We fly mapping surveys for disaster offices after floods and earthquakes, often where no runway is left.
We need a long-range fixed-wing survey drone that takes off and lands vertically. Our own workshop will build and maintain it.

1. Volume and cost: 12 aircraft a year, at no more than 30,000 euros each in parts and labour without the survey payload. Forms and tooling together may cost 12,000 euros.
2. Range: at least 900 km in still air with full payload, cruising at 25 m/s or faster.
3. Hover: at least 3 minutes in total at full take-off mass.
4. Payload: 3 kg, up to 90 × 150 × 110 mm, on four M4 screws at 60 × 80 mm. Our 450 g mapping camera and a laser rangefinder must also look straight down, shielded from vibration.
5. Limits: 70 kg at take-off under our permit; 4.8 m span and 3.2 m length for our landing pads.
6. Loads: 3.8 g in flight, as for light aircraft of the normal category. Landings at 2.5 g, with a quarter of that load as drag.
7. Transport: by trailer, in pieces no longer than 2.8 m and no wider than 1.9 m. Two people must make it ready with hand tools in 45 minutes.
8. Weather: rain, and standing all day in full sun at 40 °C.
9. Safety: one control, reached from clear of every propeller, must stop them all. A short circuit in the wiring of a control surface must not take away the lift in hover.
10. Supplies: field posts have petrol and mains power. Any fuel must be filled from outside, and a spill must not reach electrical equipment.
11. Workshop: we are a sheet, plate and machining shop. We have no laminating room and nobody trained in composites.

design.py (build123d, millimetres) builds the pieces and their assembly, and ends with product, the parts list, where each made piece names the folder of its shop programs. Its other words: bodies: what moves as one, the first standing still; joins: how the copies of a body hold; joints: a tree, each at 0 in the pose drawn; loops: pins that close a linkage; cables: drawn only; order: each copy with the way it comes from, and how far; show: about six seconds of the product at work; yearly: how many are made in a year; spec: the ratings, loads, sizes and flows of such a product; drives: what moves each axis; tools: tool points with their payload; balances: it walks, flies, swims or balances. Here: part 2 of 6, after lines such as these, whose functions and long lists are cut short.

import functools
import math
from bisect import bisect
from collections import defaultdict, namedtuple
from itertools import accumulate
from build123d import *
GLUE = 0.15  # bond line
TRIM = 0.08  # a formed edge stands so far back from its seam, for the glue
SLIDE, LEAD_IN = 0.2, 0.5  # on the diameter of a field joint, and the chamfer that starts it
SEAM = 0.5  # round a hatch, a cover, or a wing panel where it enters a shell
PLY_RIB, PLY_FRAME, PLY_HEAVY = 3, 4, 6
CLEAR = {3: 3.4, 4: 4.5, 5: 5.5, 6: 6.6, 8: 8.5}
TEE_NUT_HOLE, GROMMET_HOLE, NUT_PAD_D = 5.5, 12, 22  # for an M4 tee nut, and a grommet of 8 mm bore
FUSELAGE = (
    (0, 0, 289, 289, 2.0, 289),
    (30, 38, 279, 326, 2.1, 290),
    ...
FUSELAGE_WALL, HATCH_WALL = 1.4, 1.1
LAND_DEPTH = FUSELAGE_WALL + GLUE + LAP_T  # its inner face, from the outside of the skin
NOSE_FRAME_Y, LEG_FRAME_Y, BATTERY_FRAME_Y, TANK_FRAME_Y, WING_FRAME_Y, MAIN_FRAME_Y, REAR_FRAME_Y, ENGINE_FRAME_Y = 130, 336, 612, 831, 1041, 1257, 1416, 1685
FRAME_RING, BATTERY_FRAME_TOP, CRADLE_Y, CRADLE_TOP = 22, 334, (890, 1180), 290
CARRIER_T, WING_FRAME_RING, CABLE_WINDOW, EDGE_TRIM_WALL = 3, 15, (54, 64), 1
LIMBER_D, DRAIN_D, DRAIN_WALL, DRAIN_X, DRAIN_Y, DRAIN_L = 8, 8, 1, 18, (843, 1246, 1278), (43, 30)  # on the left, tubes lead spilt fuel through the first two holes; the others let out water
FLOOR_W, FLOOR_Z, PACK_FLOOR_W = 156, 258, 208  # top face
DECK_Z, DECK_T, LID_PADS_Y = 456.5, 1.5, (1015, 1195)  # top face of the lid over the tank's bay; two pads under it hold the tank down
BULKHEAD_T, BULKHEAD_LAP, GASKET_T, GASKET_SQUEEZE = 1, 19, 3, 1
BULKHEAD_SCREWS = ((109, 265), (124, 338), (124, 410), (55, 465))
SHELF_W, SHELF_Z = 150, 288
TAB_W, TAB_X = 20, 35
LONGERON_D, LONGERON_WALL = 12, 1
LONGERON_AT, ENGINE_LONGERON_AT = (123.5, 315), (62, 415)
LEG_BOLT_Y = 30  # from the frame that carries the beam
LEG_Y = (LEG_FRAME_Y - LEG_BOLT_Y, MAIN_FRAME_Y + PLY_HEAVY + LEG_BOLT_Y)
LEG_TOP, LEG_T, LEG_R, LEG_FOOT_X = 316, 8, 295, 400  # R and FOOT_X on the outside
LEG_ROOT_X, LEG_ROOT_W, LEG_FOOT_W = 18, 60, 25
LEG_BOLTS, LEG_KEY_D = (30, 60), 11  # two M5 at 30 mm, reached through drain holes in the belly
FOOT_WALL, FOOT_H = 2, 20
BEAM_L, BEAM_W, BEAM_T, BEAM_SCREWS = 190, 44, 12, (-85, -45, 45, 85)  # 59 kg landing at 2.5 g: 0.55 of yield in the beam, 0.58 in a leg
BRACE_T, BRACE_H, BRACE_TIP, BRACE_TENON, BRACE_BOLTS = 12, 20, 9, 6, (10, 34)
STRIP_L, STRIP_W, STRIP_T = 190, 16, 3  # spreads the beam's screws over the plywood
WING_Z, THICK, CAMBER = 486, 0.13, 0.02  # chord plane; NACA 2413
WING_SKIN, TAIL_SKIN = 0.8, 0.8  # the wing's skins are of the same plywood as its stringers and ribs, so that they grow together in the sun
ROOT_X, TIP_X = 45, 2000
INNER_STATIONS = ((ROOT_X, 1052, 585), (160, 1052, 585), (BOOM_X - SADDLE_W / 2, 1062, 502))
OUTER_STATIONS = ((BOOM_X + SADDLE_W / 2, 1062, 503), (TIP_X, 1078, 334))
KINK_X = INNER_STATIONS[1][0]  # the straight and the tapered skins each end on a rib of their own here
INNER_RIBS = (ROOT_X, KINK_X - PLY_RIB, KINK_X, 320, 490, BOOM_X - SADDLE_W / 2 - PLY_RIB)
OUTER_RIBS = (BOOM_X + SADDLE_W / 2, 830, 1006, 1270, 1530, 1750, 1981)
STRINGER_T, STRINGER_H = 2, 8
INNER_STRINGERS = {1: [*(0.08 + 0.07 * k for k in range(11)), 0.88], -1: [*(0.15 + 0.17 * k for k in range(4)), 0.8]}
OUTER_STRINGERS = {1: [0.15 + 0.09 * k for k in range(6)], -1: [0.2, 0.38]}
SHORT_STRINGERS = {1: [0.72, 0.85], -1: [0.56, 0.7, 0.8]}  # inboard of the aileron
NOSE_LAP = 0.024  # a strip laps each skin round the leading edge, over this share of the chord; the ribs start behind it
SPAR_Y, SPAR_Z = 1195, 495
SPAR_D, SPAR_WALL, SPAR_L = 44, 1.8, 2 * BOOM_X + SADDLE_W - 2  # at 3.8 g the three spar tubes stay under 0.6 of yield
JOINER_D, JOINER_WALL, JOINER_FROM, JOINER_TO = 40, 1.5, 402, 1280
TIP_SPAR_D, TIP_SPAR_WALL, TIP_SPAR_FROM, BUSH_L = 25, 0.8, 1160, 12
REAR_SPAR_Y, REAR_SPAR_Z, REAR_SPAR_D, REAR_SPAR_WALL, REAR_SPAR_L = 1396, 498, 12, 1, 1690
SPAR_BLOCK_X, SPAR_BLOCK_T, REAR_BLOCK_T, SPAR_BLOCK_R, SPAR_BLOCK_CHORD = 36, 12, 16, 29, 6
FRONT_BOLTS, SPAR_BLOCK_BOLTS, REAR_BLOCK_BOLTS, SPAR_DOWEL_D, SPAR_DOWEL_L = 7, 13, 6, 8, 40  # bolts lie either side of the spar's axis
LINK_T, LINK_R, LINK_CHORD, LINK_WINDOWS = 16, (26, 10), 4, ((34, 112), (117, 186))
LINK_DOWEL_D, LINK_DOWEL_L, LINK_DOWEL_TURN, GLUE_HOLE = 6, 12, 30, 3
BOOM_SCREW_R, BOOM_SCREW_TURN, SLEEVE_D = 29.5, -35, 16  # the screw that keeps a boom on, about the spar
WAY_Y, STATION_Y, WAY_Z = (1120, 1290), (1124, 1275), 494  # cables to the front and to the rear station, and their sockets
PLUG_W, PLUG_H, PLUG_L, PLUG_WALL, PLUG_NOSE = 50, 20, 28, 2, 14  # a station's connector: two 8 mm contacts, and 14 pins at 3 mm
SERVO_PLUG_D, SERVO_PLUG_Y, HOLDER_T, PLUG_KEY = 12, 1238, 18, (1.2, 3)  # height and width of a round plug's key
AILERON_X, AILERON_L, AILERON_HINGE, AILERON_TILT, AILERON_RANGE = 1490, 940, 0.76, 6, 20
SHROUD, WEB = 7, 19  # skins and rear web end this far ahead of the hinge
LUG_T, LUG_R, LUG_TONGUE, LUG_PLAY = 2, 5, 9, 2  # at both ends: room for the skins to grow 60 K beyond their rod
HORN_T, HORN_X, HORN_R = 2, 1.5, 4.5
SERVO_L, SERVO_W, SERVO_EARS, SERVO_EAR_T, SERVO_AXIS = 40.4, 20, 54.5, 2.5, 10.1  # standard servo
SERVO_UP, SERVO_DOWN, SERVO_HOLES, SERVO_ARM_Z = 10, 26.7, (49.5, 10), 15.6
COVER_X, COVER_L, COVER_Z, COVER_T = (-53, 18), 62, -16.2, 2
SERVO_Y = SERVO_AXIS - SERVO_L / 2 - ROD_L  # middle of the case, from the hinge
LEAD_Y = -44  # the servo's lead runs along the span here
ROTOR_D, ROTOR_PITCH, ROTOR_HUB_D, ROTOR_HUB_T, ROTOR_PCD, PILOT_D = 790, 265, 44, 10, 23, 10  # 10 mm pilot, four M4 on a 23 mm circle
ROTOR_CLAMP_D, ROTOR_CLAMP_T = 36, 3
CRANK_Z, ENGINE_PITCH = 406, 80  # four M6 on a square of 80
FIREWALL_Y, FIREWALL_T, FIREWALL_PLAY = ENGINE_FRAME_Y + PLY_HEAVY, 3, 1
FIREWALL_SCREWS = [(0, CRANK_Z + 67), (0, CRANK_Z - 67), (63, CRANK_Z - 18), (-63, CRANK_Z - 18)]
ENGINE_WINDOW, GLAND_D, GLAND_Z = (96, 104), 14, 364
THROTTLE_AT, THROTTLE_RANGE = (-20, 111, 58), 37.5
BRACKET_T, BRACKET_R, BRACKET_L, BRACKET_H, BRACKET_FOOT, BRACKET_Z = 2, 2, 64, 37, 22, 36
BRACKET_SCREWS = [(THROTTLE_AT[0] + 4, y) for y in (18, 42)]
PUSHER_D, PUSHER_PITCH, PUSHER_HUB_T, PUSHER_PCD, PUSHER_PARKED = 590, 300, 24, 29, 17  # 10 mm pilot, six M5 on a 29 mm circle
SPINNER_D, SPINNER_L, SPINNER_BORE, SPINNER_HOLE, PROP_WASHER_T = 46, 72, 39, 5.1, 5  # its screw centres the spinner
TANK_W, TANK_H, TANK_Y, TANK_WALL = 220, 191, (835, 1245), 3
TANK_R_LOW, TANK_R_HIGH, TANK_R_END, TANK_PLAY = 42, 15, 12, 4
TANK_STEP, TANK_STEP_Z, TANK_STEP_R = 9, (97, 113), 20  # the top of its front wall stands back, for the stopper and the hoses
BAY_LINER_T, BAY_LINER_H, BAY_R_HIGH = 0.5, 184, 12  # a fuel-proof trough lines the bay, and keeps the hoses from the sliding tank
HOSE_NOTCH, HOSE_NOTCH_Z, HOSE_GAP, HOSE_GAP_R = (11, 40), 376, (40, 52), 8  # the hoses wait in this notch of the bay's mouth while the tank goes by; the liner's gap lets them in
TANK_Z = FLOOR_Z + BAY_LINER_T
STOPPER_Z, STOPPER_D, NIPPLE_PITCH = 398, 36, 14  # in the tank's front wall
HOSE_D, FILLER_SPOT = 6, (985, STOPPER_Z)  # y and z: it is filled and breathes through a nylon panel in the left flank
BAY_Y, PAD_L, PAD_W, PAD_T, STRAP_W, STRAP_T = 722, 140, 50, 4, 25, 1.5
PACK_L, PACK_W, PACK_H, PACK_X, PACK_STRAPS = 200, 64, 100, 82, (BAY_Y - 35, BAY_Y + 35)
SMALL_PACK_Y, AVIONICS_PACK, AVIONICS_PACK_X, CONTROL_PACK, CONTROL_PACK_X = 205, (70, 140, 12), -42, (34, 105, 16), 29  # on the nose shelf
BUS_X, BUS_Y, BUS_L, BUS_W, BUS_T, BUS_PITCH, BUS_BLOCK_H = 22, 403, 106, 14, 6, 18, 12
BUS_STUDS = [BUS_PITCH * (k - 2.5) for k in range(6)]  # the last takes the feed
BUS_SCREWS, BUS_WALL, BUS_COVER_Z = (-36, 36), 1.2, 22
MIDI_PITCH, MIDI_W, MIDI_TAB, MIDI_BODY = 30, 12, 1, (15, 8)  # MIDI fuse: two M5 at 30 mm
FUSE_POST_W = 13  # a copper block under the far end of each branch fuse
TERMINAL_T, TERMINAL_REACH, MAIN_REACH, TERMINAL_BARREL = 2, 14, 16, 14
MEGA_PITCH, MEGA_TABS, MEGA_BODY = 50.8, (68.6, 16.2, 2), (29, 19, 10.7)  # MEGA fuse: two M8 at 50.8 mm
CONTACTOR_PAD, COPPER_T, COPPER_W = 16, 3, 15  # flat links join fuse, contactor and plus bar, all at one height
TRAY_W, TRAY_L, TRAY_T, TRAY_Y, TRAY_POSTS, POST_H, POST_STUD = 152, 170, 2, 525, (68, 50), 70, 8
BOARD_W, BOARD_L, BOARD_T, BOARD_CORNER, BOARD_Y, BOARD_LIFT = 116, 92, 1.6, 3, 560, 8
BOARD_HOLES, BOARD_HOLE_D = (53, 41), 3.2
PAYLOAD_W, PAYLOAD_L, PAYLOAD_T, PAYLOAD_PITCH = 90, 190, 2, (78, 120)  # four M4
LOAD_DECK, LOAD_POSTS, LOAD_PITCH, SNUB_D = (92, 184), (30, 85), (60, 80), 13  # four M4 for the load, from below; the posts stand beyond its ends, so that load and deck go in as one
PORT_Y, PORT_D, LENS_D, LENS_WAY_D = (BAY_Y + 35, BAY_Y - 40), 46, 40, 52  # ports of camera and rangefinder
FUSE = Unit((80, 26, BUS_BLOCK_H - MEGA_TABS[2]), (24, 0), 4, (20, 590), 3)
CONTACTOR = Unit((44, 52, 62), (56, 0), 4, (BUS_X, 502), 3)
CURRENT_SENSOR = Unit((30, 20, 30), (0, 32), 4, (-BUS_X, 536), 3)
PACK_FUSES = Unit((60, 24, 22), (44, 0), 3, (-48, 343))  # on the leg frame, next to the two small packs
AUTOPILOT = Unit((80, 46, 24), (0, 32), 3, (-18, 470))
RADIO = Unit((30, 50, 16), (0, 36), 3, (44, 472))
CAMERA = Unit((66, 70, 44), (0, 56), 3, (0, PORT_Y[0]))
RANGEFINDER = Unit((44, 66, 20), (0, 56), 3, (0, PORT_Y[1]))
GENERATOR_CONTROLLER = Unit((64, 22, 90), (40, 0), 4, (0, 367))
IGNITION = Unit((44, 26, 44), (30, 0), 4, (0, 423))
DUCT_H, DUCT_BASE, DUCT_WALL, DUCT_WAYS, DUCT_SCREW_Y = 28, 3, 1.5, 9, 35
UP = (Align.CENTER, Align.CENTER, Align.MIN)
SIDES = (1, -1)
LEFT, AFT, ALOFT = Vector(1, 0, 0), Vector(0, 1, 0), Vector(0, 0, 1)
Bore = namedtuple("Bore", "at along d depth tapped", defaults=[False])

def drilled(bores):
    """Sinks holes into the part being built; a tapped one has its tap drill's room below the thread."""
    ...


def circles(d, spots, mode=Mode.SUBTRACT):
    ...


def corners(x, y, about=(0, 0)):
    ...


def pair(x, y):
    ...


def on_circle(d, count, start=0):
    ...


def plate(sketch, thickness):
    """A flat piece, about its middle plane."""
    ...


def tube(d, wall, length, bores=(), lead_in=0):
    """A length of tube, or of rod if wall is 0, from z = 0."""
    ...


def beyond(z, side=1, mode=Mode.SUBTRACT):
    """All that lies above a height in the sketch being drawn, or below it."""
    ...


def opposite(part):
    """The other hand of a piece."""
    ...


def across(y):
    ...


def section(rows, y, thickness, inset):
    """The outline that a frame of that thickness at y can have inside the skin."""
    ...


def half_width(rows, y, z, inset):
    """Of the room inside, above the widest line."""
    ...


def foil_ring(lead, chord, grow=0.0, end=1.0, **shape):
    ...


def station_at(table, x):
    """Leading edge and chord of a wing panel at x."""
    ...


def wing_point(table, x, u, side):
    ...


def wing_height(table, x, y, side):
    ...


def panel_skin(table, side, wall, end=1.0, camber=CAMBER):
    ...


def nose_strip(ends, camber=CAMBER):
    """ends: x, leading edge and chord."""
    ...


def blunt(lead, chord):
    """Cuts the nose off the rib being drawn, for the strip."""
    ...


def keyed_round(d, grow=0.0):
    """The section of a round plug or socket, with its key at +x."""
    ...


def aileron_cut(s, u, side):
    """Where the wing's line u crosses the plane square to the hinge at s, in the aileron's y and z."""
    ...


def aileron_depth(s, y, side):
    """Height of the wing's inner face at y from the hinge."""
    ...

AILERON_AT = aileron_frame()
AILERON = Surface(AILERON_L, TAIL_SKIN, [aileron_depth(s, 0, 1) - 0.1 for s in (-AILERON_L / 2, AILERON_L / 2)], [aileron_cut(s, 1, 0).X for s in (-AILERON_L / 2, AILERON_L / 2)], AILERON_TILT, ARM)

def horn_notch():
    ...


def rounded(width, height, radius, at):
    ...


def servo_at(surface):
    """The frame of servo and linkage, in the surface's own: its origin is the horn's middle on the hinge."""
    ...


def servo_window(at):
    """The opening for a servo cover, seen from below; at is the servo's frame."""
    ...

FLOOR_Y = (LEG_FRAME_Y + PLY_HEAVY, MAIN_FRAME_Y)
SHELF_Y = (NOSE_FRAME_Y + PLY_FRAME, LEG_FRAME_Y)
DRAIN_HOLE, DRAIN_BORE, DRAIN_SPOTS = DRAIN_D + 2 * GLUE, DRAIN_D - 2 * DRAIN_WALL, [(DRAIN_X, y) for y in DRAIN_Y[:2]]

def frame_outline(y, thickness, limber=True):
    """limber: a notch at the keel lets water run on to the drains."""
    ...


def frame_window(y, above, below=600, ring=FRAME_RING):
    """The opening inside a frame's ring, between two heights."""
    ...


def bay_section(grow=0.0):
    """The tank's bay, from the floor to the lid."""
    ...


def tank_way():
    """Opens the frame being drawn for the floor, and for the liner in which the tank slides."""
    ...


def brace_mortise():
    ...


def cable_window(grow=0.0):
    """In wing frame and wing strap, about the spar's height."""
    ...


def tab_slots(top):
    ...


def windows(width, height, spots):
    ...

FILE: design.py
def wing_notches(y):
    """Clears both wing roots, and leaves a post between them."""
    with Locations(*pair(ROOT_X - 1 + 100, WING_Z + wing_height(INNER_STATIONS, ROOT_X, y, -1) - 2.5 + 100)):
        RectangleRounded(200, 200, 2, mode=Mode.SUBTRACT)


def unit_spots(unit):
    return [(unit.at[0] + side * unit.pitch[0] / 2, unit.at[1] + side * unit.pitch[1] / 2) for side in SIDES]


def unit_holes(*units):
    for unit in units:
        circles(CLEAR[unit.thread], unit_spots(unit))


BEAM_SPOTS = [(x, LEG_TOP + BEAM_T / 2) for x in BEAM_SCREWS]
FRONT_BOLT_SPOTS = corners(SPAR_BLOCK_X, FRONT_BOLTS, (0, SPAR_Z))
SPAR_BOLT_SPOTS = corners(SPAR_BLOCK_X, SPAR_BLOCK_BOLTS, (0, SPAR_Z))
REAR_BOLT_SPOTS = corners(SPAR_BLOCK_X, REAR_BLOCK_BOLTS, (0, REAR_SPAR_Z))
MOUNT_SPOTS = corners(ENGINE_PITCH / 2, ENGINE_PITCH / 2, (0, CRANK_Z))
BULKHEAD_SPOTS = [spot for screw_spot in BULKHEAD_SCREWS for spot in pair(*screw_spot)]
LONGERON_HOLE = LONGERON_D + 2 * GLUE
HOSE_WAY, REAR_HOSE_WAY, FIREWALL_HOSE_WAY = (124, STOPPER_Z), (88, 420), (30, 465)
FIREWALL_LEAD_WAY, FIREWALL_SPARK_WAY = (8, 448), (38.5, 420)
GROMMET_SPOTS = [FIREWALL_HOSE_WAY, FIREWALL_LEAD_WAY, *pair(*FIREWALL_SPARK_WAY)]
SWITCHGEAR_SPOTS = [spot for unit in (FUSE, CONTACTOR, CURRENT_SENSOR) for spot in unit_spots(unit)]
STRAP_Y = MAIN_FRAME_Y - CARRIER_T
BULKHEAD_Y = TANK_FRAME_Y - GASKET_T + GASKET_SQUEEZE - BULKHEAD_T
DUCT_W, DUCT_L, DUCT_Z = GENERATOR_CONTROLLER.size[0], GENERATOR_CONTROLLER.size[2], GENERATOR_CONTROLLER.at[1] + GENERATOR_CONTROLLER.size[1] / 2
DUCT_PITCH, DUCT_WAY_H = (DUCT_W - DUCT_WALL) / DUCT_WAYS, DUCT_H - DUCT_BASE - DUCT_WALL
PROBE_WAY, PROBE_HOLE = (-40, TANK_FRAME_Y + 12), 6  # the level probe's lead leaves the tank's bay through its lid


def make_nose_frame():
    with BuildSketch() as frame:
        add(frame_outline(NOSE_FRAME_Y, PLY_FRAME))
        add(frame_window(NOSE_FRAME_Y, LEG_TOP + 30), mode=Mode.SUBTRACT)
        windows(44, 22, pair(38, 310))
        tab_slots(SHELF_Z)
        brace_mortise()
    return plate(frame.sketch, PLY_FRAME)


def make_leg_frame():
    with BuildSketch() as frame:
        add(frame_outline(LEG_FRAME_Y, PLY_HEAVY))
        add(frame_window(LEG_FRAME_Y, LEG_TOP + 42), mode=Mode.SUBTRACT)
        windows(36, 26, pair(80, 288))
        tab_slots(SHELF_Z)
        tab_slots(FLOOR_Z)
        circles(CLEAR[5], BEAM_SPOTS)
        circles(LONGERON_HOLE, pair(*LONGERON_AT))
        unit_holes(PACK_FUSES)
    return plate(frame.sketch, PLY_HEAVY)


def make_battery_frame():
    """Open above, for the tank to pass."""
    with BuildSketch() as frame:
        add(frame_outline(BATTERY_FRAME_Y, PLY_FRAME))
        add(frame_window(BATTERY_FRAME_Y, FLOOR_Z + 6), mode=Mode.SUBTRACT)
        circles(LONGERON_D + 18, pair(*LONGERON_AT), Mode.ADD)
        tank_way()
        beyond(BATTERY_FRAME_TOP)
        circles(LONGERON_HOLE, pair(*LONGERON_AT))
    return plate(frame.sketch, PLY_FRAME)


def make_tank_frame():
    """The mouth of the tank's bay."""
    with BuildSketch() as frame:
        add(frame_outline(TANK_FRAME_Y, PLY_HEAVY, limber=False))
        beyond(BULKHEAD_SCREWS[-1][1] + 10)
        tank_way()
        add(rounded(2 * HOSE_NOTCH[0], HOSE_NOTCH[1], 4, (TANK_W / 2 + TANK_PLAY, HOSE_NOTCH_Z)), mode=Mode.SUBTRACT)
        circles(LONGERON_HOLE, pair(*LONGERON_AT))
        circles(TEE_NUT_HOLE, BULKHEAD_SPOTS)
    return plate(frame.sketch, PLY_HEAVY)


def bulkhead_outline(foot):
    """It stands on the floor, and narrows to pass between the longerons."""
    with BuildSketch() as outline:
        add(bay_section(BULKHEAD_LAP))
        beyond(foot, -1)
        with Locations(*pair(LONGERON_AT[0] - LONGERON_D / 2 - SEAM + 50, LONGERON_AT[1] + LONGERON_D / 2 + SEAM - 50)):
            RectangleRounded(100, 100, 3, mode=Mode.SUBTRACT)
        circles(CLEAR[4], BULKHEAD_SPOTS)
    return outline.sketch


def make_bulkhead():
    return plate(bulkhead_outline(FLOOR_Z + SEAM), BULKHEAD_T)


def make_bulkhead_gasket():
    """Sponge, drawn unsqueezed; it seals on the frame's face and on the floor."""
    with BuildSketch() as gasket:
        add(bulkhead_outline(FLOOR_Z - SEAM))
        add(bay_section(-10), mode=Mode.SUBTRACT)
    return plate(gasket.sketch, GASKET_T)


def tank_cradle(y):
    with BuildSketch() as cradle:
        add(frame_outline(y, PLY_RIB))
        tank_way()
        beyond(CRADLE_TOP)
    return plate(cradle.sketch, PLY_RIB)


def make_front_tank_cradle():
    return tank_cradle(CRADLE_Y[0])


def make_rear_tank_cradle():
    return tank_cradle(CRADLE_Y[1])


def tank_deck(runs):
    """Draws a lid from flank to flank; runs: first and last y, and how far in the shell lies there."""
    edge = [(half_width(FUSELAGE, y, DECK_Z, inset + TRIM), y) for first, last, inset in runs for y in (first + (last - first) * k / 4 for k in range(5))]
    Polygon(*edge, *[(-x, y) for x, y in edge[::-1]], align=None)


def make_front_tank_deck():
    step = TANK_FRAME_Y + 150  # here the hatch's land rises out of it
    with BuildSketch() as lid:
        tank_deck([(TANK_FRAME_Y + PLY_HEAVY, step, LAND_DEPTH), (step, WING_FRAME_Y, FUSELAGE_WALL)])
        circles(PROBE_HOLE, [PROBE_WAY])
    return plate(lid.sketch, DECK_T)


def make_rear_tank_deck():
    with BuildSketch() as lid:
        tank_deck([(WING_FRAME_Y + CARRIER_T, MAIN_FRAME_Y, FUSELAGE_WALL)])
        with Locations((0, MAIN_FRAME_Y)):
            Rectangle(2 * (ROOT_X - 1 + GLUE), 2 * CARRIER_T, mode=Mode.SUBTRACT)  # for the wing strap
    return plate(lid.sketch, DECK_T)


def make_wing_frame():
    """A ring round the tank, at the loaded fuselage's centre of mass; it hangs from the front of the spar blocks."""
    under_lid = DECK_Z - DECK_T
    with BuildSketch() as shoulders:
        add(frame_window(WING_FRAME_Y, SPAR_Z - CABLE_WINDOW[1] / 2, ring=WING_FRAME_RING))
        Rectangle(2 * SPAR_BLOCK_X + 20, 1200, mode=Mode.SUBTRACT)
        fillet(shoulders.vertices(), 5)
    with BuildSketch() as frame:
        add(frame_outline(WING_FRAME_Y, CARRIER_T))
        add([frame_window(WING_FRAME_Y, FLOOR_Z + 20, under_lid, WING_FRAME_RING), shoulders.sketch, Pos(0, SPAR_Z) * cable_window()], mode=Mode.SUBTRACT)
        circles(LONGERON_D + 16, [*pair(*LONGERON_AT), HOSE_WAY], Mode.ADD)
        tank_way()
        circles(LONGERON_HOLE, pair(*LONGERON_AT))
        circles(GROMMET_HOLE, [HOSE_WAY])
        circles(CLEAR[6], FRONT_BOLT_SPOTS)
    return plate(frame.sketch, CARRIER_T)


def make_wing_strap():
    """Bonded on the main frame, it ties the back of the spar blocks to the rear leg beam, and stops the engine longerons."""
    post, leg, (x, z), bar = ROOT_X - 1, 9, ENGINE_LONGERON_AT, LEG_TOP + BEAM_T / 2
    outside = [(STRIP_L / 2, bar - STRIP_W / 2), (STRIP_L / 2, bar + STRIP_W / 2), (x + leg, bar + 20), (x + leg, z + 8), (post, DECK_Z - 4), (post, 560)]
    inside = [(x - leg, bar + STRIP_W / 2), (x - leg, z - 20), (CABLE_WINDOW[0] / 2 - 4, DECK_Z - 12)]
    with BuildSketch() as strap_plate:
        for points, mode in ((outside, Mode.ADD), (inside, Mode.SUBTRACT)):
            Polygon(*points, *[(-u, v) for u, v in points[::-1]], align=None, mode=mode)
        fillet(strap_plate.vertices(), 5)
        add(frame_outline(STRAP_Y, CARRIER_T), mode=Mode.INTERSECT)
        add(Pos(0, SPAR_Z) * cable_window(), mode=Mode.SUBTRACT)
        circles(CLEAR[5], BEAM_SPOTS)
        circles(CLEAR[6], SPAR_BOLT_SPOTS)
    return plate(strap_plate.sketch, CARRIER_T)


def make_main_frame():
    """The rear wall of the tank's bay."""
    with BuildSketch() as frame:
        add(frame_outline(MAIN_FRAME_Y, PLY_HEAVY, limber=False))
        beyond(DECK_Z)
        tab_slots(FLOOR_Z)
        circles(CLEAR[5], BEAM_SPOTS)
        circles(LONGERON_HOLE, pair(*LONGERON_AT) + pair(*ENGINE_LONGERON_AT))
        circles(HOSE_D + SEAM, [HOSE_WAY])
    return plate(frame.sketch, PLY_HEAVY)


def make_rear_frame():
    with BuildSketch() as frame:
        add(frame_outline(REAR_FRAME_Y, PLY_HEAVY))
        wing_notches(REAR_FRAME_Y)
        windows(76, 90, [(0, 405)])
        windows(48, 60, pair(78, 360))
        windows(90, 30, [(0, 296)])
        brace_mortise()
        circles(CLEAR[4], REAR_BOLT_SPOTS)
        circles(LONGERON_HOLE, pair(*ENGINE_LONGERON_AT))
        circles(12, [REAR_HOSE_WAY])
    return plate(frame.sketch, PLY_HEAVY)


def make_engine_frame():
    with BuildSketch() as frame:
        add(frame_outline(ENGINE_FRAME_Y, PLY_HEAVY, limber=False))
        add(rounded(*ENGINE_WINDOW, 8, (0, CRANK_Z)), mode=Mode.SUBTRACT)
        with Locations((FIREWALL_HOSE_WAY[0], FIREWALL_HOSE_WAY[1] - 10)):
            SlotOverall(40, 20, rotation=90, mode=Mode.SUBTRACT)  # for the hose's grommet
        circles(LONGERON_HOLE, pair(*ENGINE_LONGERON_AT))
        circles(TEE_NUT_HOLE, FIREWALL_SCREWS)
    return plate(frame.sketch, PLY_HEAVY)


def make_firewall():
    with BuildSketch() as wall:
        add(section(FUSELAGE, FUSELAGE[-1][0], 0, FUSELAGE_WALL + FIREWALL_PLAY))
        circles(CLEAR[6], MOUNT_SPOTS)
        circles(CLEAR[4], FIREWALL_SCREWS)
        circles(GROMMET_HOLE, GROMMET_SPOTS)
        circles(GLAND_D + 2, [(0, GLAND_Z)])
        unit_holes(GENERATOR_CONTROLLER, IGNITION)
        add(rounded(DUCT_W - 2 * DUCT_WALL, DUCT_WAY_H, 2, (0, DUCT_Z + DUCT_BASE + DUCT_WAY_H / 2)), mode=Mode.SUBTRACT)
    return plate(wall.sketch, FIREWALL_T)


def deck(width, ends, tabs):
    """Draws a deck between two frames, with a pair of tabs into each."""
    with Locations((0, sum(ends) / 2)):
        Rectangle(width, ends[1] - ends[0])
    for y, depth, way in zip(ends, tabs, (-1, 1)):
        with Locations(*pair(TAB_X, y + way * depth / 2)):
            Rectangle(TAB_W, depth)


POST_SPOTS = corners(*TRAY_POSTS, (0, TRAY_Y))
PAYLOAD_SPOTS = corners(PAYLOAD_PITCH[0] / 2, PAYLOAD_PITCH[1] / 2, (0, BAY_Y))
LOAD_SPOTS = corners(*LOAD_POSTS, (0, BAY_Y))
PORT_SPOTS = [(0, y) for y in PORT_Y]
BOARD_SPOTS = corners(*BOARD_HOLES, (0, BOARD_Y))
BUS_SPOTS = [(0, BUS_Y + y) for y in BUS_SCREWS]
FLOOR_NUTS = SWITCHGEAR_SPOTS + BUS_SPOTS + POST_SPOTS + PAYLOAD_SPOTS + LOAD_SPOTS  # all that stands in the tank's way out is screwed on from above


def make_floor():
    with BuildSketch() as floor:
        deck(FLOOR_W, FLOOR_Y, (PLY_HEAVY, PLY_HEAVY))
        add(rounded(PACK_FLOOR_W, PACK_L + 6, 8, (0, BAY_Y)))
        with Locations(*[spot for y in PACK_STRAPS for spot in pair(PACK_X - PACK_W / 2 - STRAP_T, y)]):
            Rectangle(2 * STRAP_T, STRAP_W + 2, mode=Mode.SUBTRACT)
        windows(50, 116, pair(35, 967) + pair(35, 1112))
        windows(40, 70, pair(42, BUS_Y))
        circles(LENS_WAY_D, PORT_SPOTS)
        circles(TEE_NUT_HOLE, FLOOR_NUTS)
        circles(DRAIN_HOLE, DRAIN_SPOTS)
    return plate(floor.sketch, PLY_FRAME)


def make_nut_pad():
    """Under the floor, it takes the prongs of a tee nut."""
    with BuildSketch() as pad:
        Circle(NUT_PAD_D / 2)
        circles(TEE_NUT_HOLE, [(0, 0)])
    return plate(pad.sketch, PLY_RIB)


def make_nose_shelf():
    with BuildSketch() as shelf:
        deck(SHELF_W, SHELF_Y, (PLY_FRAME, PLY_HEAVY))
        windows(44, 100, [(AVIONICS_PACK_X + 4, SMALL_PACK_Y)])
        windows(54, 32, pair(41, LEG_Y[0]))  # for the key to the leg bolts
    return plate(shelf.sketch, PLY_FRAME)


LONGERON_L, ENGINE_LONGERON_L = MAIN_FRAME_Y + PLY_HEAVY - LEG_FRAME_Y, FIREWALL_Y - MAIN_FRAME_Y


def make_longeron():
    return tube(LONGERON_D, LONGERON_WALL, LONGERON_L)


def make_engine_longeron():
    return tube(LONGERON_D, LONGERON_WALL, ENGINE_LONGERON_L)


def seat_bores(part, seats):
    """Bores through the part being built, along z, each with a lead-in at both ends."""
    for at, d in seats:
        with Locations(at):
            Cylinder(d / 2, 200, mode=Mode.SUBTRACT)
        chamfer([e for e in part.edges().filter_by(GeomType.CIRCLE) if abs(e.radius - d / 2) < 0.01 and (e.arc_center - Vector(*at, e.arc_center.Z)).length < 0.01], 0.5)


def milled(sketch, thickness, seats=(), bores=()):
    """A fitting of one outline, about its middle plane."""
    with BuildPart() as fitting:
        extrude(Pos(0, 0, -thickness / 2) * sketch, amount=thickness, dir=(0, 0, 1))
        seat_bores(fitting, seats)
        drilled(bores)
    return fitting.part


def block_outline(radius, reach, height):
    """A ring with an arm along +x that ends in a flat."""
    with BuildSketch() as block:
        Circle(radius)
        Rectangle(reach, height, align=(Align.MIN, Align.CENTER))
        if height < 2 * radius:
            fillet([v for v in block.vertices() if abs(abs(v.Y) - height / 2) < 0.01 and v.X < reach - 1], 8)
    return block.sketch


def tangents(first, second):
    """The corners of the web between two circles, each a centre and a radius."""
    (a, r), (b, s) = ((Vector(at), radius) for at, radius in (first, second))
    turn = math.degrees(math.acos((r - s) / (b - a).length))
    ways = [(b - a).normalized().rotate(Axis.Z, side * turn) for side in SIDES]
    return [a + ways[1] * r, b + ways[1] * s, b + ways[0] * s, a + ways[0] * r]


def truss_windows(web, chord, spans):
    """Cuts windows, between these x, out of the web being drawn; a chord stays along both edges."""
    for first, last in spans:
        edges = [[p + (q - p) * ((x - p.X) / (q.X - p.X)) for x in (first, last)] for p, q in (web[:2], web[2:])]
        low, high = sorted(edges, key=lambda edge: edge[0].Y)
        pane = Face(Wire.make_polygon([*(p + Vector(0, chord) for p in low), *(p - Vector(0, chord) for p in high[::-1])]))
        add(pane.fillet_2d(5.5, pane.vertices()), mode=Mode.SUBTRACT)


SPAR_BLOCK_ENDS = (WING_FRAME_Y + CARRIER_T - SPAR_Y, STRAP_Y - SPAR_Y)
SPAR_BLOCK_SEATS = [((0, 0), SPAR_D + GLUE)]
SPAR_BLOCK_BORES = [*(Bore((x, side * z, 0), (way, 0, 0), 6, 15, True) for x, z, way in zip(SPAR_BLOCK_ENDS, (FRONT_BOLTS, SPAR_BLOCK_BOLTS), SIDES) for side in SIDES),
                    Bore((SPAR_BLOCK_ENDS[1], 0, 0), (-1, 0, 0), SPAR_DOWEL_D, SPAR_DOWEL_L)]
REAR_BLOCK_SEATS = [((0, 0), REAR_SPAR_D + 0.1)]
REAR_BLOCK_BORES = [Bore((REAR_FRAME_Y - REAR_SPAR_Y, side * REAR_BLOCK_BOLTS, 0), (-1, 0, 0), 4, 10.5, True) for side in SIDES]


def spar_block_outline():
    """A beam from the wing frame to the wing strap, bonded and dowelled on the spar; the front station's leads pass its window."""
    front, rear = SPAR_BLOCK_ENDS
    web = tangents(((0, 0), SPAR_BLOCK_R), ((front - 2, 0), FRONT_BOLTS + 6))
    with BuildSketch() as block:
        add(block_outline(SPAR_BLOCK_R, rear, 2 * SPAR_BLOCK_BOLTS + 12))
        Polygon(*web, align=None)
        with Locations((front, 0)):
            Rectangle(20, 60, align=(Align.MAX, Align.CENTER), mode=Mode.SUBTRACT)
        truss_windows(web, SPAR_BLOCK_CHORD, [(front + 22, -SPAR_BLOCK_R - 2)])
    return block.sketch


def rear_block_outline():
    return block_outline(REAR_BLOCK_BOLTS + 5, REAR_FRAME_Y - REAR_SPAR_Y, 2 * REAR_BLOCK_BOLTS + 10)


def make_spar_block():
    return milled(spar_block_outline(), SPAR_BLOCK_T, SPAR_BLOCK_SEATS, SPAR_BLOCK_BORES)


def make_rear_spar_block():
    return milled(rear_block_outline(), REAR_BLOCK_T, REAR_BLOCK_SEATS, REAR_BLOCK_BORES)


# ---------------------------------------------------------------- legs

BEAM_LEG_BORES = [Bore((x, y, -BEAM_T / 2), (0, 0, 1), 5, BEAM_T + 2, True) for x, y in (*(spot for x in LEG_BOLTS for spot in pair(x, LEG_BOLT_Y)), *((0, y) for y in BRACE_BOLTS))]
BEAM_FRAME_BORES = [Bore((x, 0, 0), (0, 1, 0), 5, 13, True) for x in BEAM_SCREWS]
BRACE_BORES = [Bore((x, BRACE_H, 0), (0, -1, 0), CLEAR[5], BRACE_H + 2) for x in BRACE_BOLTS]
LEG_BEND_X = LEG_FOOT_X - LEG_R
LEG_SHIN = LEG_TOP - LEG_R - FOOT_WALL


def beam_outline():
    """y = 0 lies on the frame; beyond the legs' bolts it tapers."""
    side = [(BEAM_L / 2, 0), (BEAM_L / 2, 20), (LEG_BOLTS[1] + 12, BEAM_W)]
    with BuildSketch() as beam:
        Polygon(*side, *[(-x, y) for x, y in side[::-1]], align=None)
        fillet(beam.vertices(), 4)
    return beam.sketch


def make_leg_beam():
    return milled(beam_outline(), BEAM_T, bores=BEAM_LEG_BORES + BEAM_FRAME_BORES)


def make_backing_strip():
    with BuildSketch() as strip:
        RectangleRounded(STRIP_L, STRIP_W, 4)
        circles(CLEAR[5], [(x, 0) for x in BEAM_SCREWS])
    return plate(strip.sketch, STRIP_T)


def brace_outline(reach, frame):
    """It lies on the beam along +x; a shoulder stops the next frame, and a tenon passes through it."""
    with BuildSketch() as brace:
        Polygon((0, 0), (reach + frame, 0), (reach + frame, BRACE_TENON), (reach, BRACE_TENON), (reach, BRACE_TIP), (BEAM_W, BRACE_H), (0, BRACE_H), align=None)
    return brace.sketch


FRONT_BRACE, REAR_BRACE = (LEG_FRAME_Y - SHELF_Y[0], PLY_FRAME), (REAR_FRAME_Y - MAIN_FRAME_Y - PLY_HEAVY, PLY_HEAVY)


def make_front_leg_brace():
    return milled(brace_outline(*FRONT_BRACE), BRACE_T, bores=BRACE_BORES)


def make_rear_leg_brace():
    return milled(brace_outline(*REAR_BRACE), BRACE_T, bores=BRACE_BORES)


def make_leg():
    """A quarter-circle leaf that tapers toward the foot; its origin is on the floor under the fuselage's middle."""
    bow = Axis((LEG_BEND_X, 0, LEG_TOP - LEG_R), (0, 1, 0))
    root = lambda width: Plane.YZ.offset(LEG_BEND_X) * Pos(0, LEG_TOP - LEG_T / 2) * Wire.make_rect(width, LEG_T)
    with BuildPart() as leg:
        add(Solid.make_loft([root(LEG_ROOT_W + (LEG_FOOT_W - LEG_ROOT_W) * k / 12).rotate(bow, 90 * k / 12) for k in range(13)]))
        with Locations((LEG_ROOT_X, 0, LEG_TOP)):
            Box(LEG_BEND_X - LEG_ROOT_X, LEG_ROOT_W, LEG_T, align=(Align.MIN, Align.CENTER, Align.MAX))
        with Locations((LEG_FOOT_X - LEG_T / 2, 0, FOOT_WALL)):
            Box(LEG_T, LEG_FOOT_W, LEG_SHIN, align=UP)
        drilled(LEG_BORES)
    return leg.part


LEG_BORES = [Bore((x, 0, LEG_TOP), (0, 0, -1), CLEAR[5], LEG_T + 2) for x in LEG_BOLTS]


# ---------------------------------------------------------------- tank, trays and bus bars

def tub(width, high, top_r, grow, foot=0):
    """The section of the tank or of its bay, standing at that height."""
    with BuildSketch() as outline:
        with Locations((0, foot + high / 2)):
            Rectangle(width + 2 * grow, high + 2 * grow)
        fillet(outline.vertices().group_by(Axis.Y)[-1], top_r + grow)
        fillet(outline.vertices().group_by(Axis.Y)[0], TANK_R_LOW + grow)
    return outline.sketch


def tank_body(grow=0):
    """y = 0 is its front, z = 0 its underside."""
    (low, high), back = TANK_STEP_Z, TANK_Y[1] - TANK_Y[0] + grow
    rise = grow * math.tan(math.atan2(TANK_STEP, high - low) / 2)
    step = [(-grow, low + rise), (TANK_STEP - grow, high + rise)]
    with BuildPart() as body:
        extrude(across(-grow) * tub(TANK_W, TANK_H, TANK_R_HIGH, grow), amount=back + grow, dir=(0, 1, 0))
        with BuildSketch(Plane.YZ) as side:
            Polygon((back, -20), (back, TANK_H + 20), (TANK_STEP - grow, TANK_H + 20), *step[::-1], (-grow, -20), align=None)
            for corner, radius in zip(step, (TANK_STEP_R + grow, TANK_STEP_R - grow)):
                fillet(side.vertices().sort_by_distance(corner)[0], radius)
        extrude(amount=TANK_W, both=True, mode=Mode.INTERSECT)
        ends = [edge for edge in body.edges() if edge.bounding_box().size.Y < 2 * TANK_STEP]
        fillet([edge for edge in ends if edge.bounding_box().size.X < TANK_W - 2 * TANK_WALL - 1], TANK_R_END + grow)
    return body.part


STOPPER_Y = TANK_Y[0] + TANK_STEP
TANK_BORES = [Bore((0, TANK_STEP, STOPPER_Z - TANK_Z), (0, 1, 0), STOPPER_D, 8)]


def make_tank():
    with BuildPart() as tank:
        add(tank_body())
        add(tank_body(-TANK_WALL), mode=Mode.SUBTRACT)
        drilled(TANK_BORES)
    return tank.part


BAY_LINER_Y = (TANK_FRAME_Y, MAIN_FRAME_Y)


def make_bay_liner():
    """Bonded and sealed to the tank frame and the main frame; a drain at each end empties it, whichever way the aircraft leans."""
    with BuildPart() as liner:
        with BuildSketch(across(BAY_LINER_Y[1])):
            add(bay_section())
            add(bay_section(-BAY_LINER_T), mode=Mode.SUBTRACT)
            beyond(FLOOR_Z + BAY_LINER_H)
        extrude(amount=BAY_LINER_Y[1] - BAY_LINER_Y[0])
        extrude(Plane.YZ * rounded(2 * HOSE_GAP[0], HOSE_GAP[1], HOSE_GAP_R, (BAY_LINER_Y[0], STOPPER_Z)), amount=TANK_W, mode=Mode.SUBTRACT)
        drilled([Bore((x, y, FLOOR_Z), ALOFT, DRAIN_BORE, BAY_LINER_T) for x, y in DRAIN_SPOTS])
    return liner.part


def make_front_drain():
    return tube(DRAIN_D, DRAIN_WALL, DRAIN_L[0])


def make_rear_drain():
    return tube(DRAIN_D, DRAIN_WALL, DRAIN_L[1])


def make_avionics_tray():
    with BuildSketch() as tray:
        with Locations((0, TRAY_Y)):
            RectangleRounded(TRAY_W, TRAY_L, 10)
        windows(90, 70, [(0, BOARD_Y)])
        circles(CLEAR[4], POST_SPOTS)
        circles(CLEAR[3], BOARD_SPOTS)
        unit_holes(AUTOPILOT, RADIO)
    return plate(tray.sketch, TRAY_T)

def make_payload_plate():
    with BuildSketch() as carrier:
        with Locations((0, BAY_Y)):
            RectangleRounded(PAYLOAD_W, PAYLOAD_L, 10)
        circles(LENS_D + 2, PORT_SPOTS)
        circles(CLEAR[4], PAYLOAD_SPOTS)
        circles(SNUB_D, LOAD_SPOTS)
        unit_holes(CAMERA, RANGEFINDER)
    return plate(carrier.sketch, PAYLOAD_T)


def make_payload_deck():
    with BuildSketch() as carrier:
        add(rounded(*LOAD_DECK, 6, (0, BAY_Y)))
        circles(CLEAR[4], LOAD_SPOTS + corners(LOAD_PITCH[0] / 2, LOAD_PITCH[1] / 2, (0, BAY_Y)))
        windows(4, STRAP_W + 4, pair(LOAD_DECK[0] / 2 - 9, BAY_Y))  # for a strap
        windows(24, 22, [(-4, BAY_Y - LOAD_DECK[1] / 2)])  # a notch for the leads of camera and rangefinder
        windows(36, 90, [(0, BAY_Y)])
    return plate(carrier.sketch, PAYLOAD_T)


def make_power_board():
    with BuildPart() as board:
        with BuildSketch():
            RectangleRounded(BOARD_W, BOARD_L, BOARD_CORNER)
            circles(BOARD_HOLE_D, corners(*BOARD_HOLES))
        extrude(amount=BOARD_T)
    return board.part


BUS_BORES = [Bore((0, y, BUS_T / 2), (0, 0, -1), 5, BUS_T + 2, True) for y in BUS_STUDS]


def bus_bar_outline():
    return rounded(BUS_W, BUS_L, 3, (0, 0))


def make_bus_bar():
    return milled(bus_bar_outline(), BUS_T, bores=BUS_BORES)


BRANCH_X = BUS_X + MIDI_PITCH  # the far end of each branch fuse
BRANCH_SPOTS = [(BRANCH_X, y) for y in BUS_STUDS[:-1]]


def make_fuse_post():
    """Fuse and terminal are clamped on this block, so that no plastic lies in the joint; its pocket keeps it from turning."""
    return milled(rounded(FUSE_POST_W, FUSE_POST_W, 1.5, (0, 0)), BUS_T, bores=[Bore((0, 0, BUS_T / 2), -ALOFT, 5, BUS_T + 2, True)])


def bus_plan(grow):
    return rounded(BRANCH_X + BUS_X + BUS_W + 4 + 2 * grow, BUS_L + 6 + 2 * grow, 3 + grow, (MIDI_PITCH / 2, 0))


def make_bus_block():
    """Insulates the two bars and the fuse posts; the wall between the bars carries the cover."""
    with BuildPart() as block:
        extrude(bus_plan(0), amount=1.6)
        extrude(rounded(3, BUS_L, 1, (0, 0)), amount=BUS_COVER_Z)
        with Locations(*[(0, y) for y in BUS_SCREWS]):
            Cylinder(4.5, BUS_COVER_Z, align=UP)
        for spot in BRANCH_SPOTS:
            extrude(rounded(FUSE_POST_W + 3.5, FUSE_POST_W + 3.5, 3, spot), amount=BUS_BLOCK_H - MIDI_BODY[1] / 2 - SEAM)
            extrude(Pos(0, 0, BUS_BLOCK_H - BUS_T) * rounded(FUSE_POST_W + 0.5, FUSE_POST_W + 0.5, 1.5, spot), amount=BUS_T, mode=Mode.SUBTRACT)
        for side in SIDES:
            extrude(rounded(BUS_W + 3.5, BUS_L + 3.5, 4.5, (side * BUS_X, 0)), amount=BUS_BLOCK_H - MIDI_BODY[1] / 2)
            extrude(Pos(0, 0, BUS_BLOCK_H - BUS_T) * rounded(BUS_W + 0.5, BUS_L + 0.5, 3, (side * BUS_X, 0)), amount=BUS_T, mode=Mode.SUBTRACT)
            extrude(Pos(0, 0, 1.6) * rounded(8, BUS_L - 8, 3, (side * BUS_X, 0)), amount=BUS_BLOCK_H, mode=Mode.SUBTRACT)  # room for the screws' tips
        drilled([*(Bore((0, y, 0), ALOFT, CLEAR[4], BUS_COVER_Z) for y in BUS_SCREWS), *(Bore((x, y, 1.6), ALOFT, 7, BUS_BLOCK_H) for x, y in BRANCH_SPOTS)])
    return block.part


def make_bus_cover():
    """Shuts in bars, fuses and screws; only the terminals' sleeved barrels stand outside its skirt."""
    skirt = BUS_COVER_Z - BUS_BLOCK_H - MIDI_TAB - TERMINAL_T - SEAM
    with BuildPart() as cover:
        extrude(Pos(0, 0, -skirt) * bus_plan(0), amount=skirt + BUS_WALL)
        extrude(bus_plan(-BUS_WALL), amount=-skirt, mode=Mode.SUBTRACT)
        drilled([Bore((0, y, 0), ALOFT, CLEAR[4], BUS_WALL) for y in BUS_SCREWS])
    return cover.part


CONTACTOR_SPOTS = [(BUS_X, CONTACTOR.at[1] + way * (CONTACTOR.size[1] + CONTACTOR_PAD) / 2) for way in (-1, 1)]
FUSE_STUDS = [(FUSE.at[0] + side * MEGA_PITCH / 2, FUSE.at[1]) for side in SIDES]  # from the pack, to the contactor


def copper_link(path, threads):
    """A flat bar along these points, with a hole at each end; it is sleeved between them."""
    with BuildSketch() as link:
        for start, end in zip(path, path[1:]):
            SlotCenterPoint((Vector(start) + Vector(end)) / 2, end, COPPER_W)
        for spot, thread in zip((path[0], path[-1]), threads):
            circles(CLEAR[thread], [spot])
    return plate(link.sketch, COPPER_T)


def make_bus_link():
    return copper_link([(BUS_X, BUS_Y + BUS_STUDS[-1]), CONTACTOR_SPOTS[0]], (5, 6))


def make_fuse_link():
    x, y = FUSE_STUDS[1]
    return copper_link([CONTACTOR_SPOTS[1], (x, y - FUSE.size[1]), (x, y)], (6, 8))


# ---------------------------------------------------------------- engine fittings

DUCT_SPOTS = corners((DUCT_WAYS - 1) * DUCT_PITCH / 2, DUCT_SCREW_Y)
DUCT_BORES = [Bore((x, DUCT_H, z), (0, -1, 0), CLEAR[3], DUCT_H + 2) for x, z in DUCT_SPOTS]


def duct_profile():
    """Its base lies on y = 0."""
    with BuildSketch() as profile:
        Rectangle(DUCT_W, DUCT_H, align=(Align.CENTER, Align.MIN))
        with Locations((0, DUCT_BASE + DUCT_WAY_H / 2)):
            with GridLocations(DUCT_PITCH, 0, DUCT_WAYS, 1):
                Rectangle(DUCT_PITCH - DUCT_WALL, DUCT_WAY_H, mode=Mode.SUBTRACT)
    return profile.sketch


def make_cooling_duct():
    return milled(duct_profile(), DUCT_L, bores=DUCT_BORES)


def make_throttle_bracket():
    """z = 0 is the underside of its foot, x = 0 the face that carries the servo's ears, y = 0 the servo's middle."""
    height = THROTTLE_AT[2] - BRACKET_Z
    with BuildPart() as bracket:
        with BuildSketch(Plane.XZ) as profile:
            Polygon((BRACKET_T - BRACKET_FOOT, 0), (BRACKET_T, 0), (BRACKET_T, BRACKET_H), (0, BRACKET_H), (0, BRACKET_T), (BRACKET_T - BRACKET_FOOT, BRACKET_T), align=None)
            fillet(profile.vertices().sort_by_distance((0, BRACKET_T))[0], BRACKET_R)
            fillet(profile.vertices().sort_by_distance((BRACKET_T, 0))[0], BRACKET_R + BRACKET_T)
        extrude(amount=BRACKET_L / 2, both=True)
        with BuildSketch(Plane.YZ):
            with Locations((0, height)):
                Rectangle(SERVO_L + SEAM, SERVO_W + SEAM)
            circles(CLEAR[3], corners(SERVO_HOLES[0] / 2, SERVO_HOLES[1] / 2, (0, height)), Mode.ADD)
        extrude(amount=BRACKET_T, mode=Mode.SUBTRACT)
        drilled([Bore((x - BRACKET_AT.X, y - BRACKET_AT.Y, 0), (0, 0, 1), CLEAR[4], BRACKET_T) for x, y in BRACKET_SCREWS])
    return bracket.part


BRACKET_AT = Vector(THROTTLE_AT[0] + SERVO_ARM_Z, THROTTLE_AT[1] + SERVO_Y, BRACKET_Z)


def clamp_washer(d, thickness, pcd, count, thread):
    with BuildSketch() as washer:
        Circle(d / 2)
        circles(PILOT_D + SLIDE, [(0, 0)])
        circles(CLEAR[thread], on_circle(pcd, count, 180 / count))
    return plate(washer.sketch, thickness)


def make_pusher_washer():
    return clamp_washer(SPINNER_D, PROP_WASHER_T, PUSHER_PCD, 6, 5)


def make_rotor_clamp():
    return clamp_washer(ROTOR_CLAMP_D, ROTOR_CLAMP_T, ROTOR_PCD, 4, 4)


SPINNER_TIP_R, SPINNER_KEY_D, SPINNER_BORE_L, SPINNER_SEAT = 6.5, 9, 12, 30  # its screw's head bears at SEAT
SPINNER_OGIVE_R = ((SPINNER_L - SPINNER_BORE_L) ** 2 + (SPINNER_D / 2 - SPINNER_TIP_R) ** 2) / (SPINNER_D - 2 * SPINNER_TIP_R)


def make_spinner():
    """Covers the hub bolts; its back lies on z = 0."""
    with BuildPart() as spinner:
        with BuildSketch(Plane.XZ):
            with BuildLine():
                Polyline((SPINNER_TIP_R, SPINNER_L), (SPINNER_KEY_D / 2, SPINNER_L), (SPINNER_KEY_D / 2, SPINNER_SEAT), (SPINNER_HOLE / 2, SPINNER_SEAT), (SPINNER_HOLE / 2, SPINNER_BORE_L),
                         (SPINNER_BORE / 2, SPINNER_BORE_L), (SPINNER_BORE / 2, 0), (SPINNER_D / 2, 0), (SPINNER_D / 2, SPINNER_BORE_L))
                TangentArc((SPINNER_D / 2, SPINNER_BORE_L), (SPINNER_TIP_R, SPINNER_L), tangent=(0, 1))
            make_face()
        revolve(axis=Axis.Z)
    return spinner.part


# ================================================================ wing: z = 0 is the chord plane

def outer_skin_cuts(side):
    """In plan: the aileron's bay from the shroud's edge aft, and in the bottom skin the horn's notch and the servo's window."""
    along = AILERON_AT.x_dir
    hinge = Pos(AILERON_AT.origin.X, AILERON_AT.origin.Y) * Rot(0, 0, math.degrees(math.atan2(along.Y, along.X)))
    bay = hinge * rounded(AILERON_L + 2 * (LUG_T + LUG_PLAY + 1.5), 200, 3.2, (0, 100 - SHROUD))
    return [bay] if side > 0 else [bay, hinge * horn_notch(), servo_window(AILERON_AT.location * servo_at(AILERON))]


ROOT_STATIONS = tuple((x - (ROOT_X + KINK_X) / 2, *shape) for x, *shape in INNER_STATIONS[:2])  # about its middle, so that it serves both wings
TAPER_STATIONS = INNER_STATIONS[1:]


@functools.cache
def wing_skin(table, side):
    with BuildPart() as skin:
        add(panel_skin(table, side, WING_SKIN))
        for edge in (Plane((0, 0, 0), z_dir=ALOFT * side), Plane.YZ.offset(table[0][0]), -Plane.YZ.offset(table[-1][0])):
            split(bisect_by=edge.offset(TRIM))
        for cut in outer_skin_cuts(side) if table == OUTER_STATIONS else []:
            extrude(cut, amount=60, both=True, mode=Mode.SUBTRACT)
    return skin.part


def make_root_top_skin():
    return wing_skin(ROOT_STATIONS, 1)


def make_root_bottom_skin():
    return wing_skin(ROOT_STATIONS, -1)


def make_inner_top_skin_left():
    return wing_skin(TAPER_STATIONS, 1)


def make_inner_top_skin_right():
    return opposite(wing_skin(TAPER_STATIONS, 1))


def make_inner_bottom_skin_left():
    return wing_skin(TAPER_STATIONS, -1)


def make_inner_bottom_skin_right():
    return opposite(wing_skin(TAPER_STATIONS, -1))


def make_outer_top_skin_left():
    return wing_skin(OUTER_STATIONS, 1)


def make_outer_top_skin_right():
    return opposite(wing_skin(OUTER_STATIONS, 1))


def make_outer_bottom_skin_left():
    return wing_skin(OUTER_STATIONS, -1)


def make_outer_bottom_skin_right():
    return opposite(wing_skin(OUTER_STATIONS, -1))


SOCKET_RIB_X = INNER_RIBS[-1]
INNER_NOSE = [(x, *station_at(INNER_STATIONS, x)) for x in (KINK_X, SOCKET_RIB_X)]
OUTER_NOSE = [(x, *station_at(OUTER_STATIONS, x)) for x in (OUTER_RIBS[0] + SEAM, OUTER_RIBS[-1])]
BOOM_SCREW = Vector(BOOM_SCREW_R, 0).rotate(Axis.Z, BOOM_SCREW_TURN)  # aft of the spar and below it

Stringers = namedtuple("Stringers", "table shares start length")
ROOT_BAY = Stringers(INNER_STATIONS, INNER_STRINGERS, ROOT_X, KINK_X - SEAM - ROOT_X)
INNER_BAY = Stringers(INNER_STATIONS, INNER_STRINGERS, KINK_X + SEAM, SOCKET_RIB_X - LINK_T - KINK_X - 3 * SEAM)
OUTER_BAY = Stringers(OUTER_STATIONS, OUTER_STRINGERS, OUTER_RIBS[0] + PLY_RIB + 1, OUTER_RIBS[-2] - OUTER_RIBS[0] - PLY_RIB - 2)
SHORT_BAY = Stringers(OUTER_STATIONS, SHORT_STRINGERS, OUTER_BAY.start, OUTER_RIBS[2] + PLY_RIB - OUTER_BAY.start)
ALL_STRINGERS = {side: OUTER_STRINGERS[side] + SHORT_STRINGERS[side] for side in SIDES}


def wing_nose_strip(ends):
    """Both long edges lie in one plane."""
    root, tip = (Vector(x, lead + NOSE_LAP * chord) for x, lead, chord in ends)
    with BuildPart() as strip:
        add(nose_strip(ends))
        split(bisect_by=Plane(root - AFT * GLUE, z_dir=(tip - root).cross(ALOFT)))
    return strip.part


def make_inner_nose_strip_left():
    return wing_nose_strip(INNER_NOSE)


def make_inner_nose_strip_right():
    return opposite(wing_nose_strip(INNER_NOSE))


def make_outer_nose_strip_left():
    return wing_nose_strip(OUTER_NOSE)


def make_outer_nose_strip_right():
    return opposite(wing_nose_strip(OUTER_NOSE))


def stringer(bay):
    with BuildSketch() as strip:
        Rectangle(bay.length, STRINGER_H)
    return plate(strip.sketch, STRINGER_T)


def make_root_stringer():
    return stringer(ROOT_BAY)


def make_inner_stringer():
    return stringer(INNER_BAY)


def make_outer_stringer():
    return stringer(OUTER_BAY)


def make_short_stringer():
    return stringer(SHORT_BAY)


def stringer_middle(table, x, u, side):
    """It stands upright, with one edge against the skin."""
    spot = wing_point(table, x, u, side)
    skin = side * min(side * wing_height(table, x, spot.Y + way * STRINGER_T / 2, side) for way in SIDES)
    return Vector(x, spot.Y, skin - side * (GLUE / 2 + STRINGER_H / 2))


def stringer_notch(y, z, side, play):
    with Locations((y, z + side * STRINGER_H / 2)):
        Rectangle(STRINGER_T + 2 * play, 2 * STRINGER_H + 2 * GLUE, mode=Mode.SUBTRACT)


def wing_rib(table, x, spar_d, rear_spar=False, stringers=None, ways=(), largest=46, holes=None, to_web=False):
    """The rib whose inboard face is at x, drawn in y and z. ways: y of its lightening holes, which the cables use too."""
    x += PLY_RIB
    lead, chord = station_at(table, x)
    with BuildSketch() as rib:
        add(Face(foil_ring(lead, chord, -GLUE, 0.95)))
        blunt(lead, chord)
        if to_web:
            marks = [AILERON_AT.from_local_coords((0, y, z)) for y, z in ((-WEB - PLY_RIB, -40), (200, -40), (200, 40), (-WEB - PLY_RIB, 40))]
            slid = [mark + AILERON_AT.x_dir * ((x - mark.X) / AILERON_AT.x_dir.X) for mark in marks]
            Polygon(*[(mark.Y, mark.Z) for mark in slid], align=None, mode=Mode.SUBTRACT)
        circles(spar_d + 2 * GLUE, [(SPAR_Y, SPAR_Z - WING_Z)])
        if rear_spar:
            circles(REAR_SPAR_D + 2 * GLUE, [(REAR_SPAR_Y, REAR_SPAR_Z - WING_Z)])
        for side, shares in (stringers or {}).items():
            for u in shares:
                stringer_notch(*tuple(stringer_middle(table, x - PLY_RIB / 2, u, side))[1:], side, GLUE)
        for y in ways:
            top, bottom = (wing_height(table, x, y, side) for side in SIDES)
            circles(min(round(top - bottom) - 2 * (STRINGER_H + 5 * bool(stringers)), largest), [(y, (top + bottom) / 2)])
        if holes:
            add(holes, mode=Mode.SUBTRACT)
    return plate(rib.sketch, PLY_RIB)


def boom_screw_hole(d):
    return Pos(SPAR_Y, SPAR_Z - WING_Z) * Pos(BOOM_SCREW) * Face(Wire.make_circle(d / 2))


def make_root_rib():
    return wing_rib(INNER_STATIONS, INNER_RIBS[0], SPAR_D, True, INNER_STRINGERS, (*WAY_Y, 1455), largest=30)


def make_kink_rib():
    return wing_rib(INNER_STATIONS, INNER_RIBS[2], SPAR_D, True, INNER_STRINGERS, (*WAY_Y, 1455), largest=30)


def make_inner_rib_a():
    return wing_rib(INNER_STATIONS, INNER_RIBS[3], SPAR_D, True, INNER_STRINGERS, (*WAY_Y, 1348, 1445))


def make_inner_rib_b():
    return wing_rib(INNER_STATIONS, INNER_RIBS[4], SPAR_D, True, INNER_STRINGERS, (*WAY_Y, 1348, 1440))


def make_socket_rib():
    sockets = [Pos(y, WAY_Z - WING_Z) * Face(Wire.make_rect(PLUG_W + 2 * GLUE, PLUG_H + 2 * GLUE)) for y in STATION_Y]
    return wing_rib(INNER_STATIONS, SOCKET_RIB_X, SPAR_D, True, holes=[*sockets, boom_screw_hole(CLEAR[5])])


def make_outer_root_rib():
    socket = Pos(SERVO_PLUG_Y, WAY_Z - WING_Z) * Rot(0, 0, 90) * keyed_round(SERVO_PLUG_D, GLUE)
    return wing_rib(OUTER_STATIONS, OUTER_RIBS[0], JOINER_D, True, holes=[socket, boom_screw_hole(10)])  # for the head


def make_outer_rib_a():
    return wing_rib(OUTER_STATIONS, OUTER_RIBS[1], JOINER_D, True, ALL_STRINGERS, (*WAY_Y, 1345))


def make_outer_rib_b():
    return wing_rib(OUTER_STATIONS, OUTER_RIBS[2], JOINER_D, False, ALL_STRINGERS, (*WAY_Y, 1345))


def make_outer_rib_c():
    return wing_rib(OUTER_STATIONS, OUTER_RIBS[3], JOINER_D, False, OUTER_STRINGERS, (WAY_Y[0], 1260, 1320), to_web=True)


def make_outer_rib_d():
    return wing_rib(OUTER_STATIONS, OUTER_RIBS[4], TIP_SPAR_D, False, OUTER_STRINGERS, (1145, 1245, 1290), to_web=True)


def make_outer_rib_e():
    return wing_rib(OUTER_STATIONS, OUTER_RIBS[5], TIP_SPAR_D, ways=(1130, 1245, 1290), to_web=True)


def make_tip_rib():
    return wing_rib(OUTER_STATIONS, OUTER_RIBS[6], TIP_SPAR_D, ways=(1135, 1245, 1290))


LINK_END = (REAR_SPAR_Y - SPAR_Y, REAR_SPAR_Z - SPAR_Z)
LINK_SEATS = [((0, 0), SPAR_D + GLUE), (LINK_END, REAR_SPAR_D + GLUE)]
BOOM_LINK_BORES = [Bore((BOOM_SCREW.X, BOOM_SCREW.Y, LINK_T / 2), (0, 0, -1), 5, LINK_T + 2, True)]
LINK_X, LINK_FLAT = SOCKET_RIB_X - LINK_T / 2, JOINER_D / 2 + 2 * SLIDE + LINK_DOWEL_L
LINK_DOWEL_WAYS = [(-LEFT).rotate(Axis.Z, side * LINK_DOWEL_TURN) for side in SIDES]  # forward, in the link's outline
# the glue is injected through a hole in each ring once the link is dowelled, until it shows all round on both faces
LINK_EDGE_BORES = [*(Bore(way * LINK_FLAT, -way, LINK_DOWEL_D, LINK_DOWEL_L + 2) for way in LINK_DOWEL_WAYS),
                   *(Bore((x, y + radius + 1, 0), -AFT, GLUE_HOLE, 7) for ((x, y), _), radius in zip(LINK_SEATS, LINK_R))]


def boom_link_outline():
    """Behind the socket rib, bonded on both spars and dowelled to the centre spar, it sets their spacing where the boom slides on, and takes the boom's screw."""
    ends = [((0, 0), LINK_R[0]), (LINK_END, LINK_R[1])]
    with BuildSketch() as link:
        Polygon(*tangents(*ends), align=None)
        for at, radius in ends:
            circles(2 * radius, [at], Mode.ADD)
        flats = [way * LINK_FLAT + way.cross(ALOFT) * side * (LINK_DOWEL_D / 2 + 2) for way in LINK_DOWEL_WAYS[::-1] for side in SIDES]
        Polygon((0, 0), tangents(ends[0], (flats[0], 0))[0], *flats, tangents(ends[0], (flats[-1], 0))[-1], align=None)  # a boss with a flat for each dowel
        truss_windows(tangents(*ends), LINK_CHORD, LINK_WINDOWS)
    return link.sketch


def make_boom_link():
    return milled(boom_link_outline(), LINK_T, LINK_SEATS, BOOM_LINK_BORES + LINK_EDGE_BORES)


SERVO_RIB_X = HORN_X + COVER_X[0] - PLY_RIB / 2
AILERON_WEB_L = AILERON_L + 16


def make_servo_rib():
    """Stands square to the aileron's hinge, from the web forward, and carries the servo's frame."""
    spots = [-WEB - PLY_RIB - 22 * k for k in range(6)]
    with BuildSketch() as rib:
        with BuildLine():
            faces = [Spline(*[(y, aileron_depth(SERVO_RIB_X + PLY_RIB / 2, y, side) - side * GLUE) for y in spots]) for side in SIDES]
            Line(faces[0] @ 0, faces[1] @ 0)
            Line(faces[0] @ 1, faces[1] @ 1)
        make_face()
        circles(12, [(LEAD_Y, -2)])
        for u in OUTER_STRINGERS[1][-2:]:
            y, z = tuple(aileron_cut(SERVO_RIB_X, u, 1))[:2]
            stringer_notch(y, z - STRINGER_H / 2 - 2 * GLUE, 1, 5 * GLUE)
    return plate(rib.sketch, PLY_RIB)
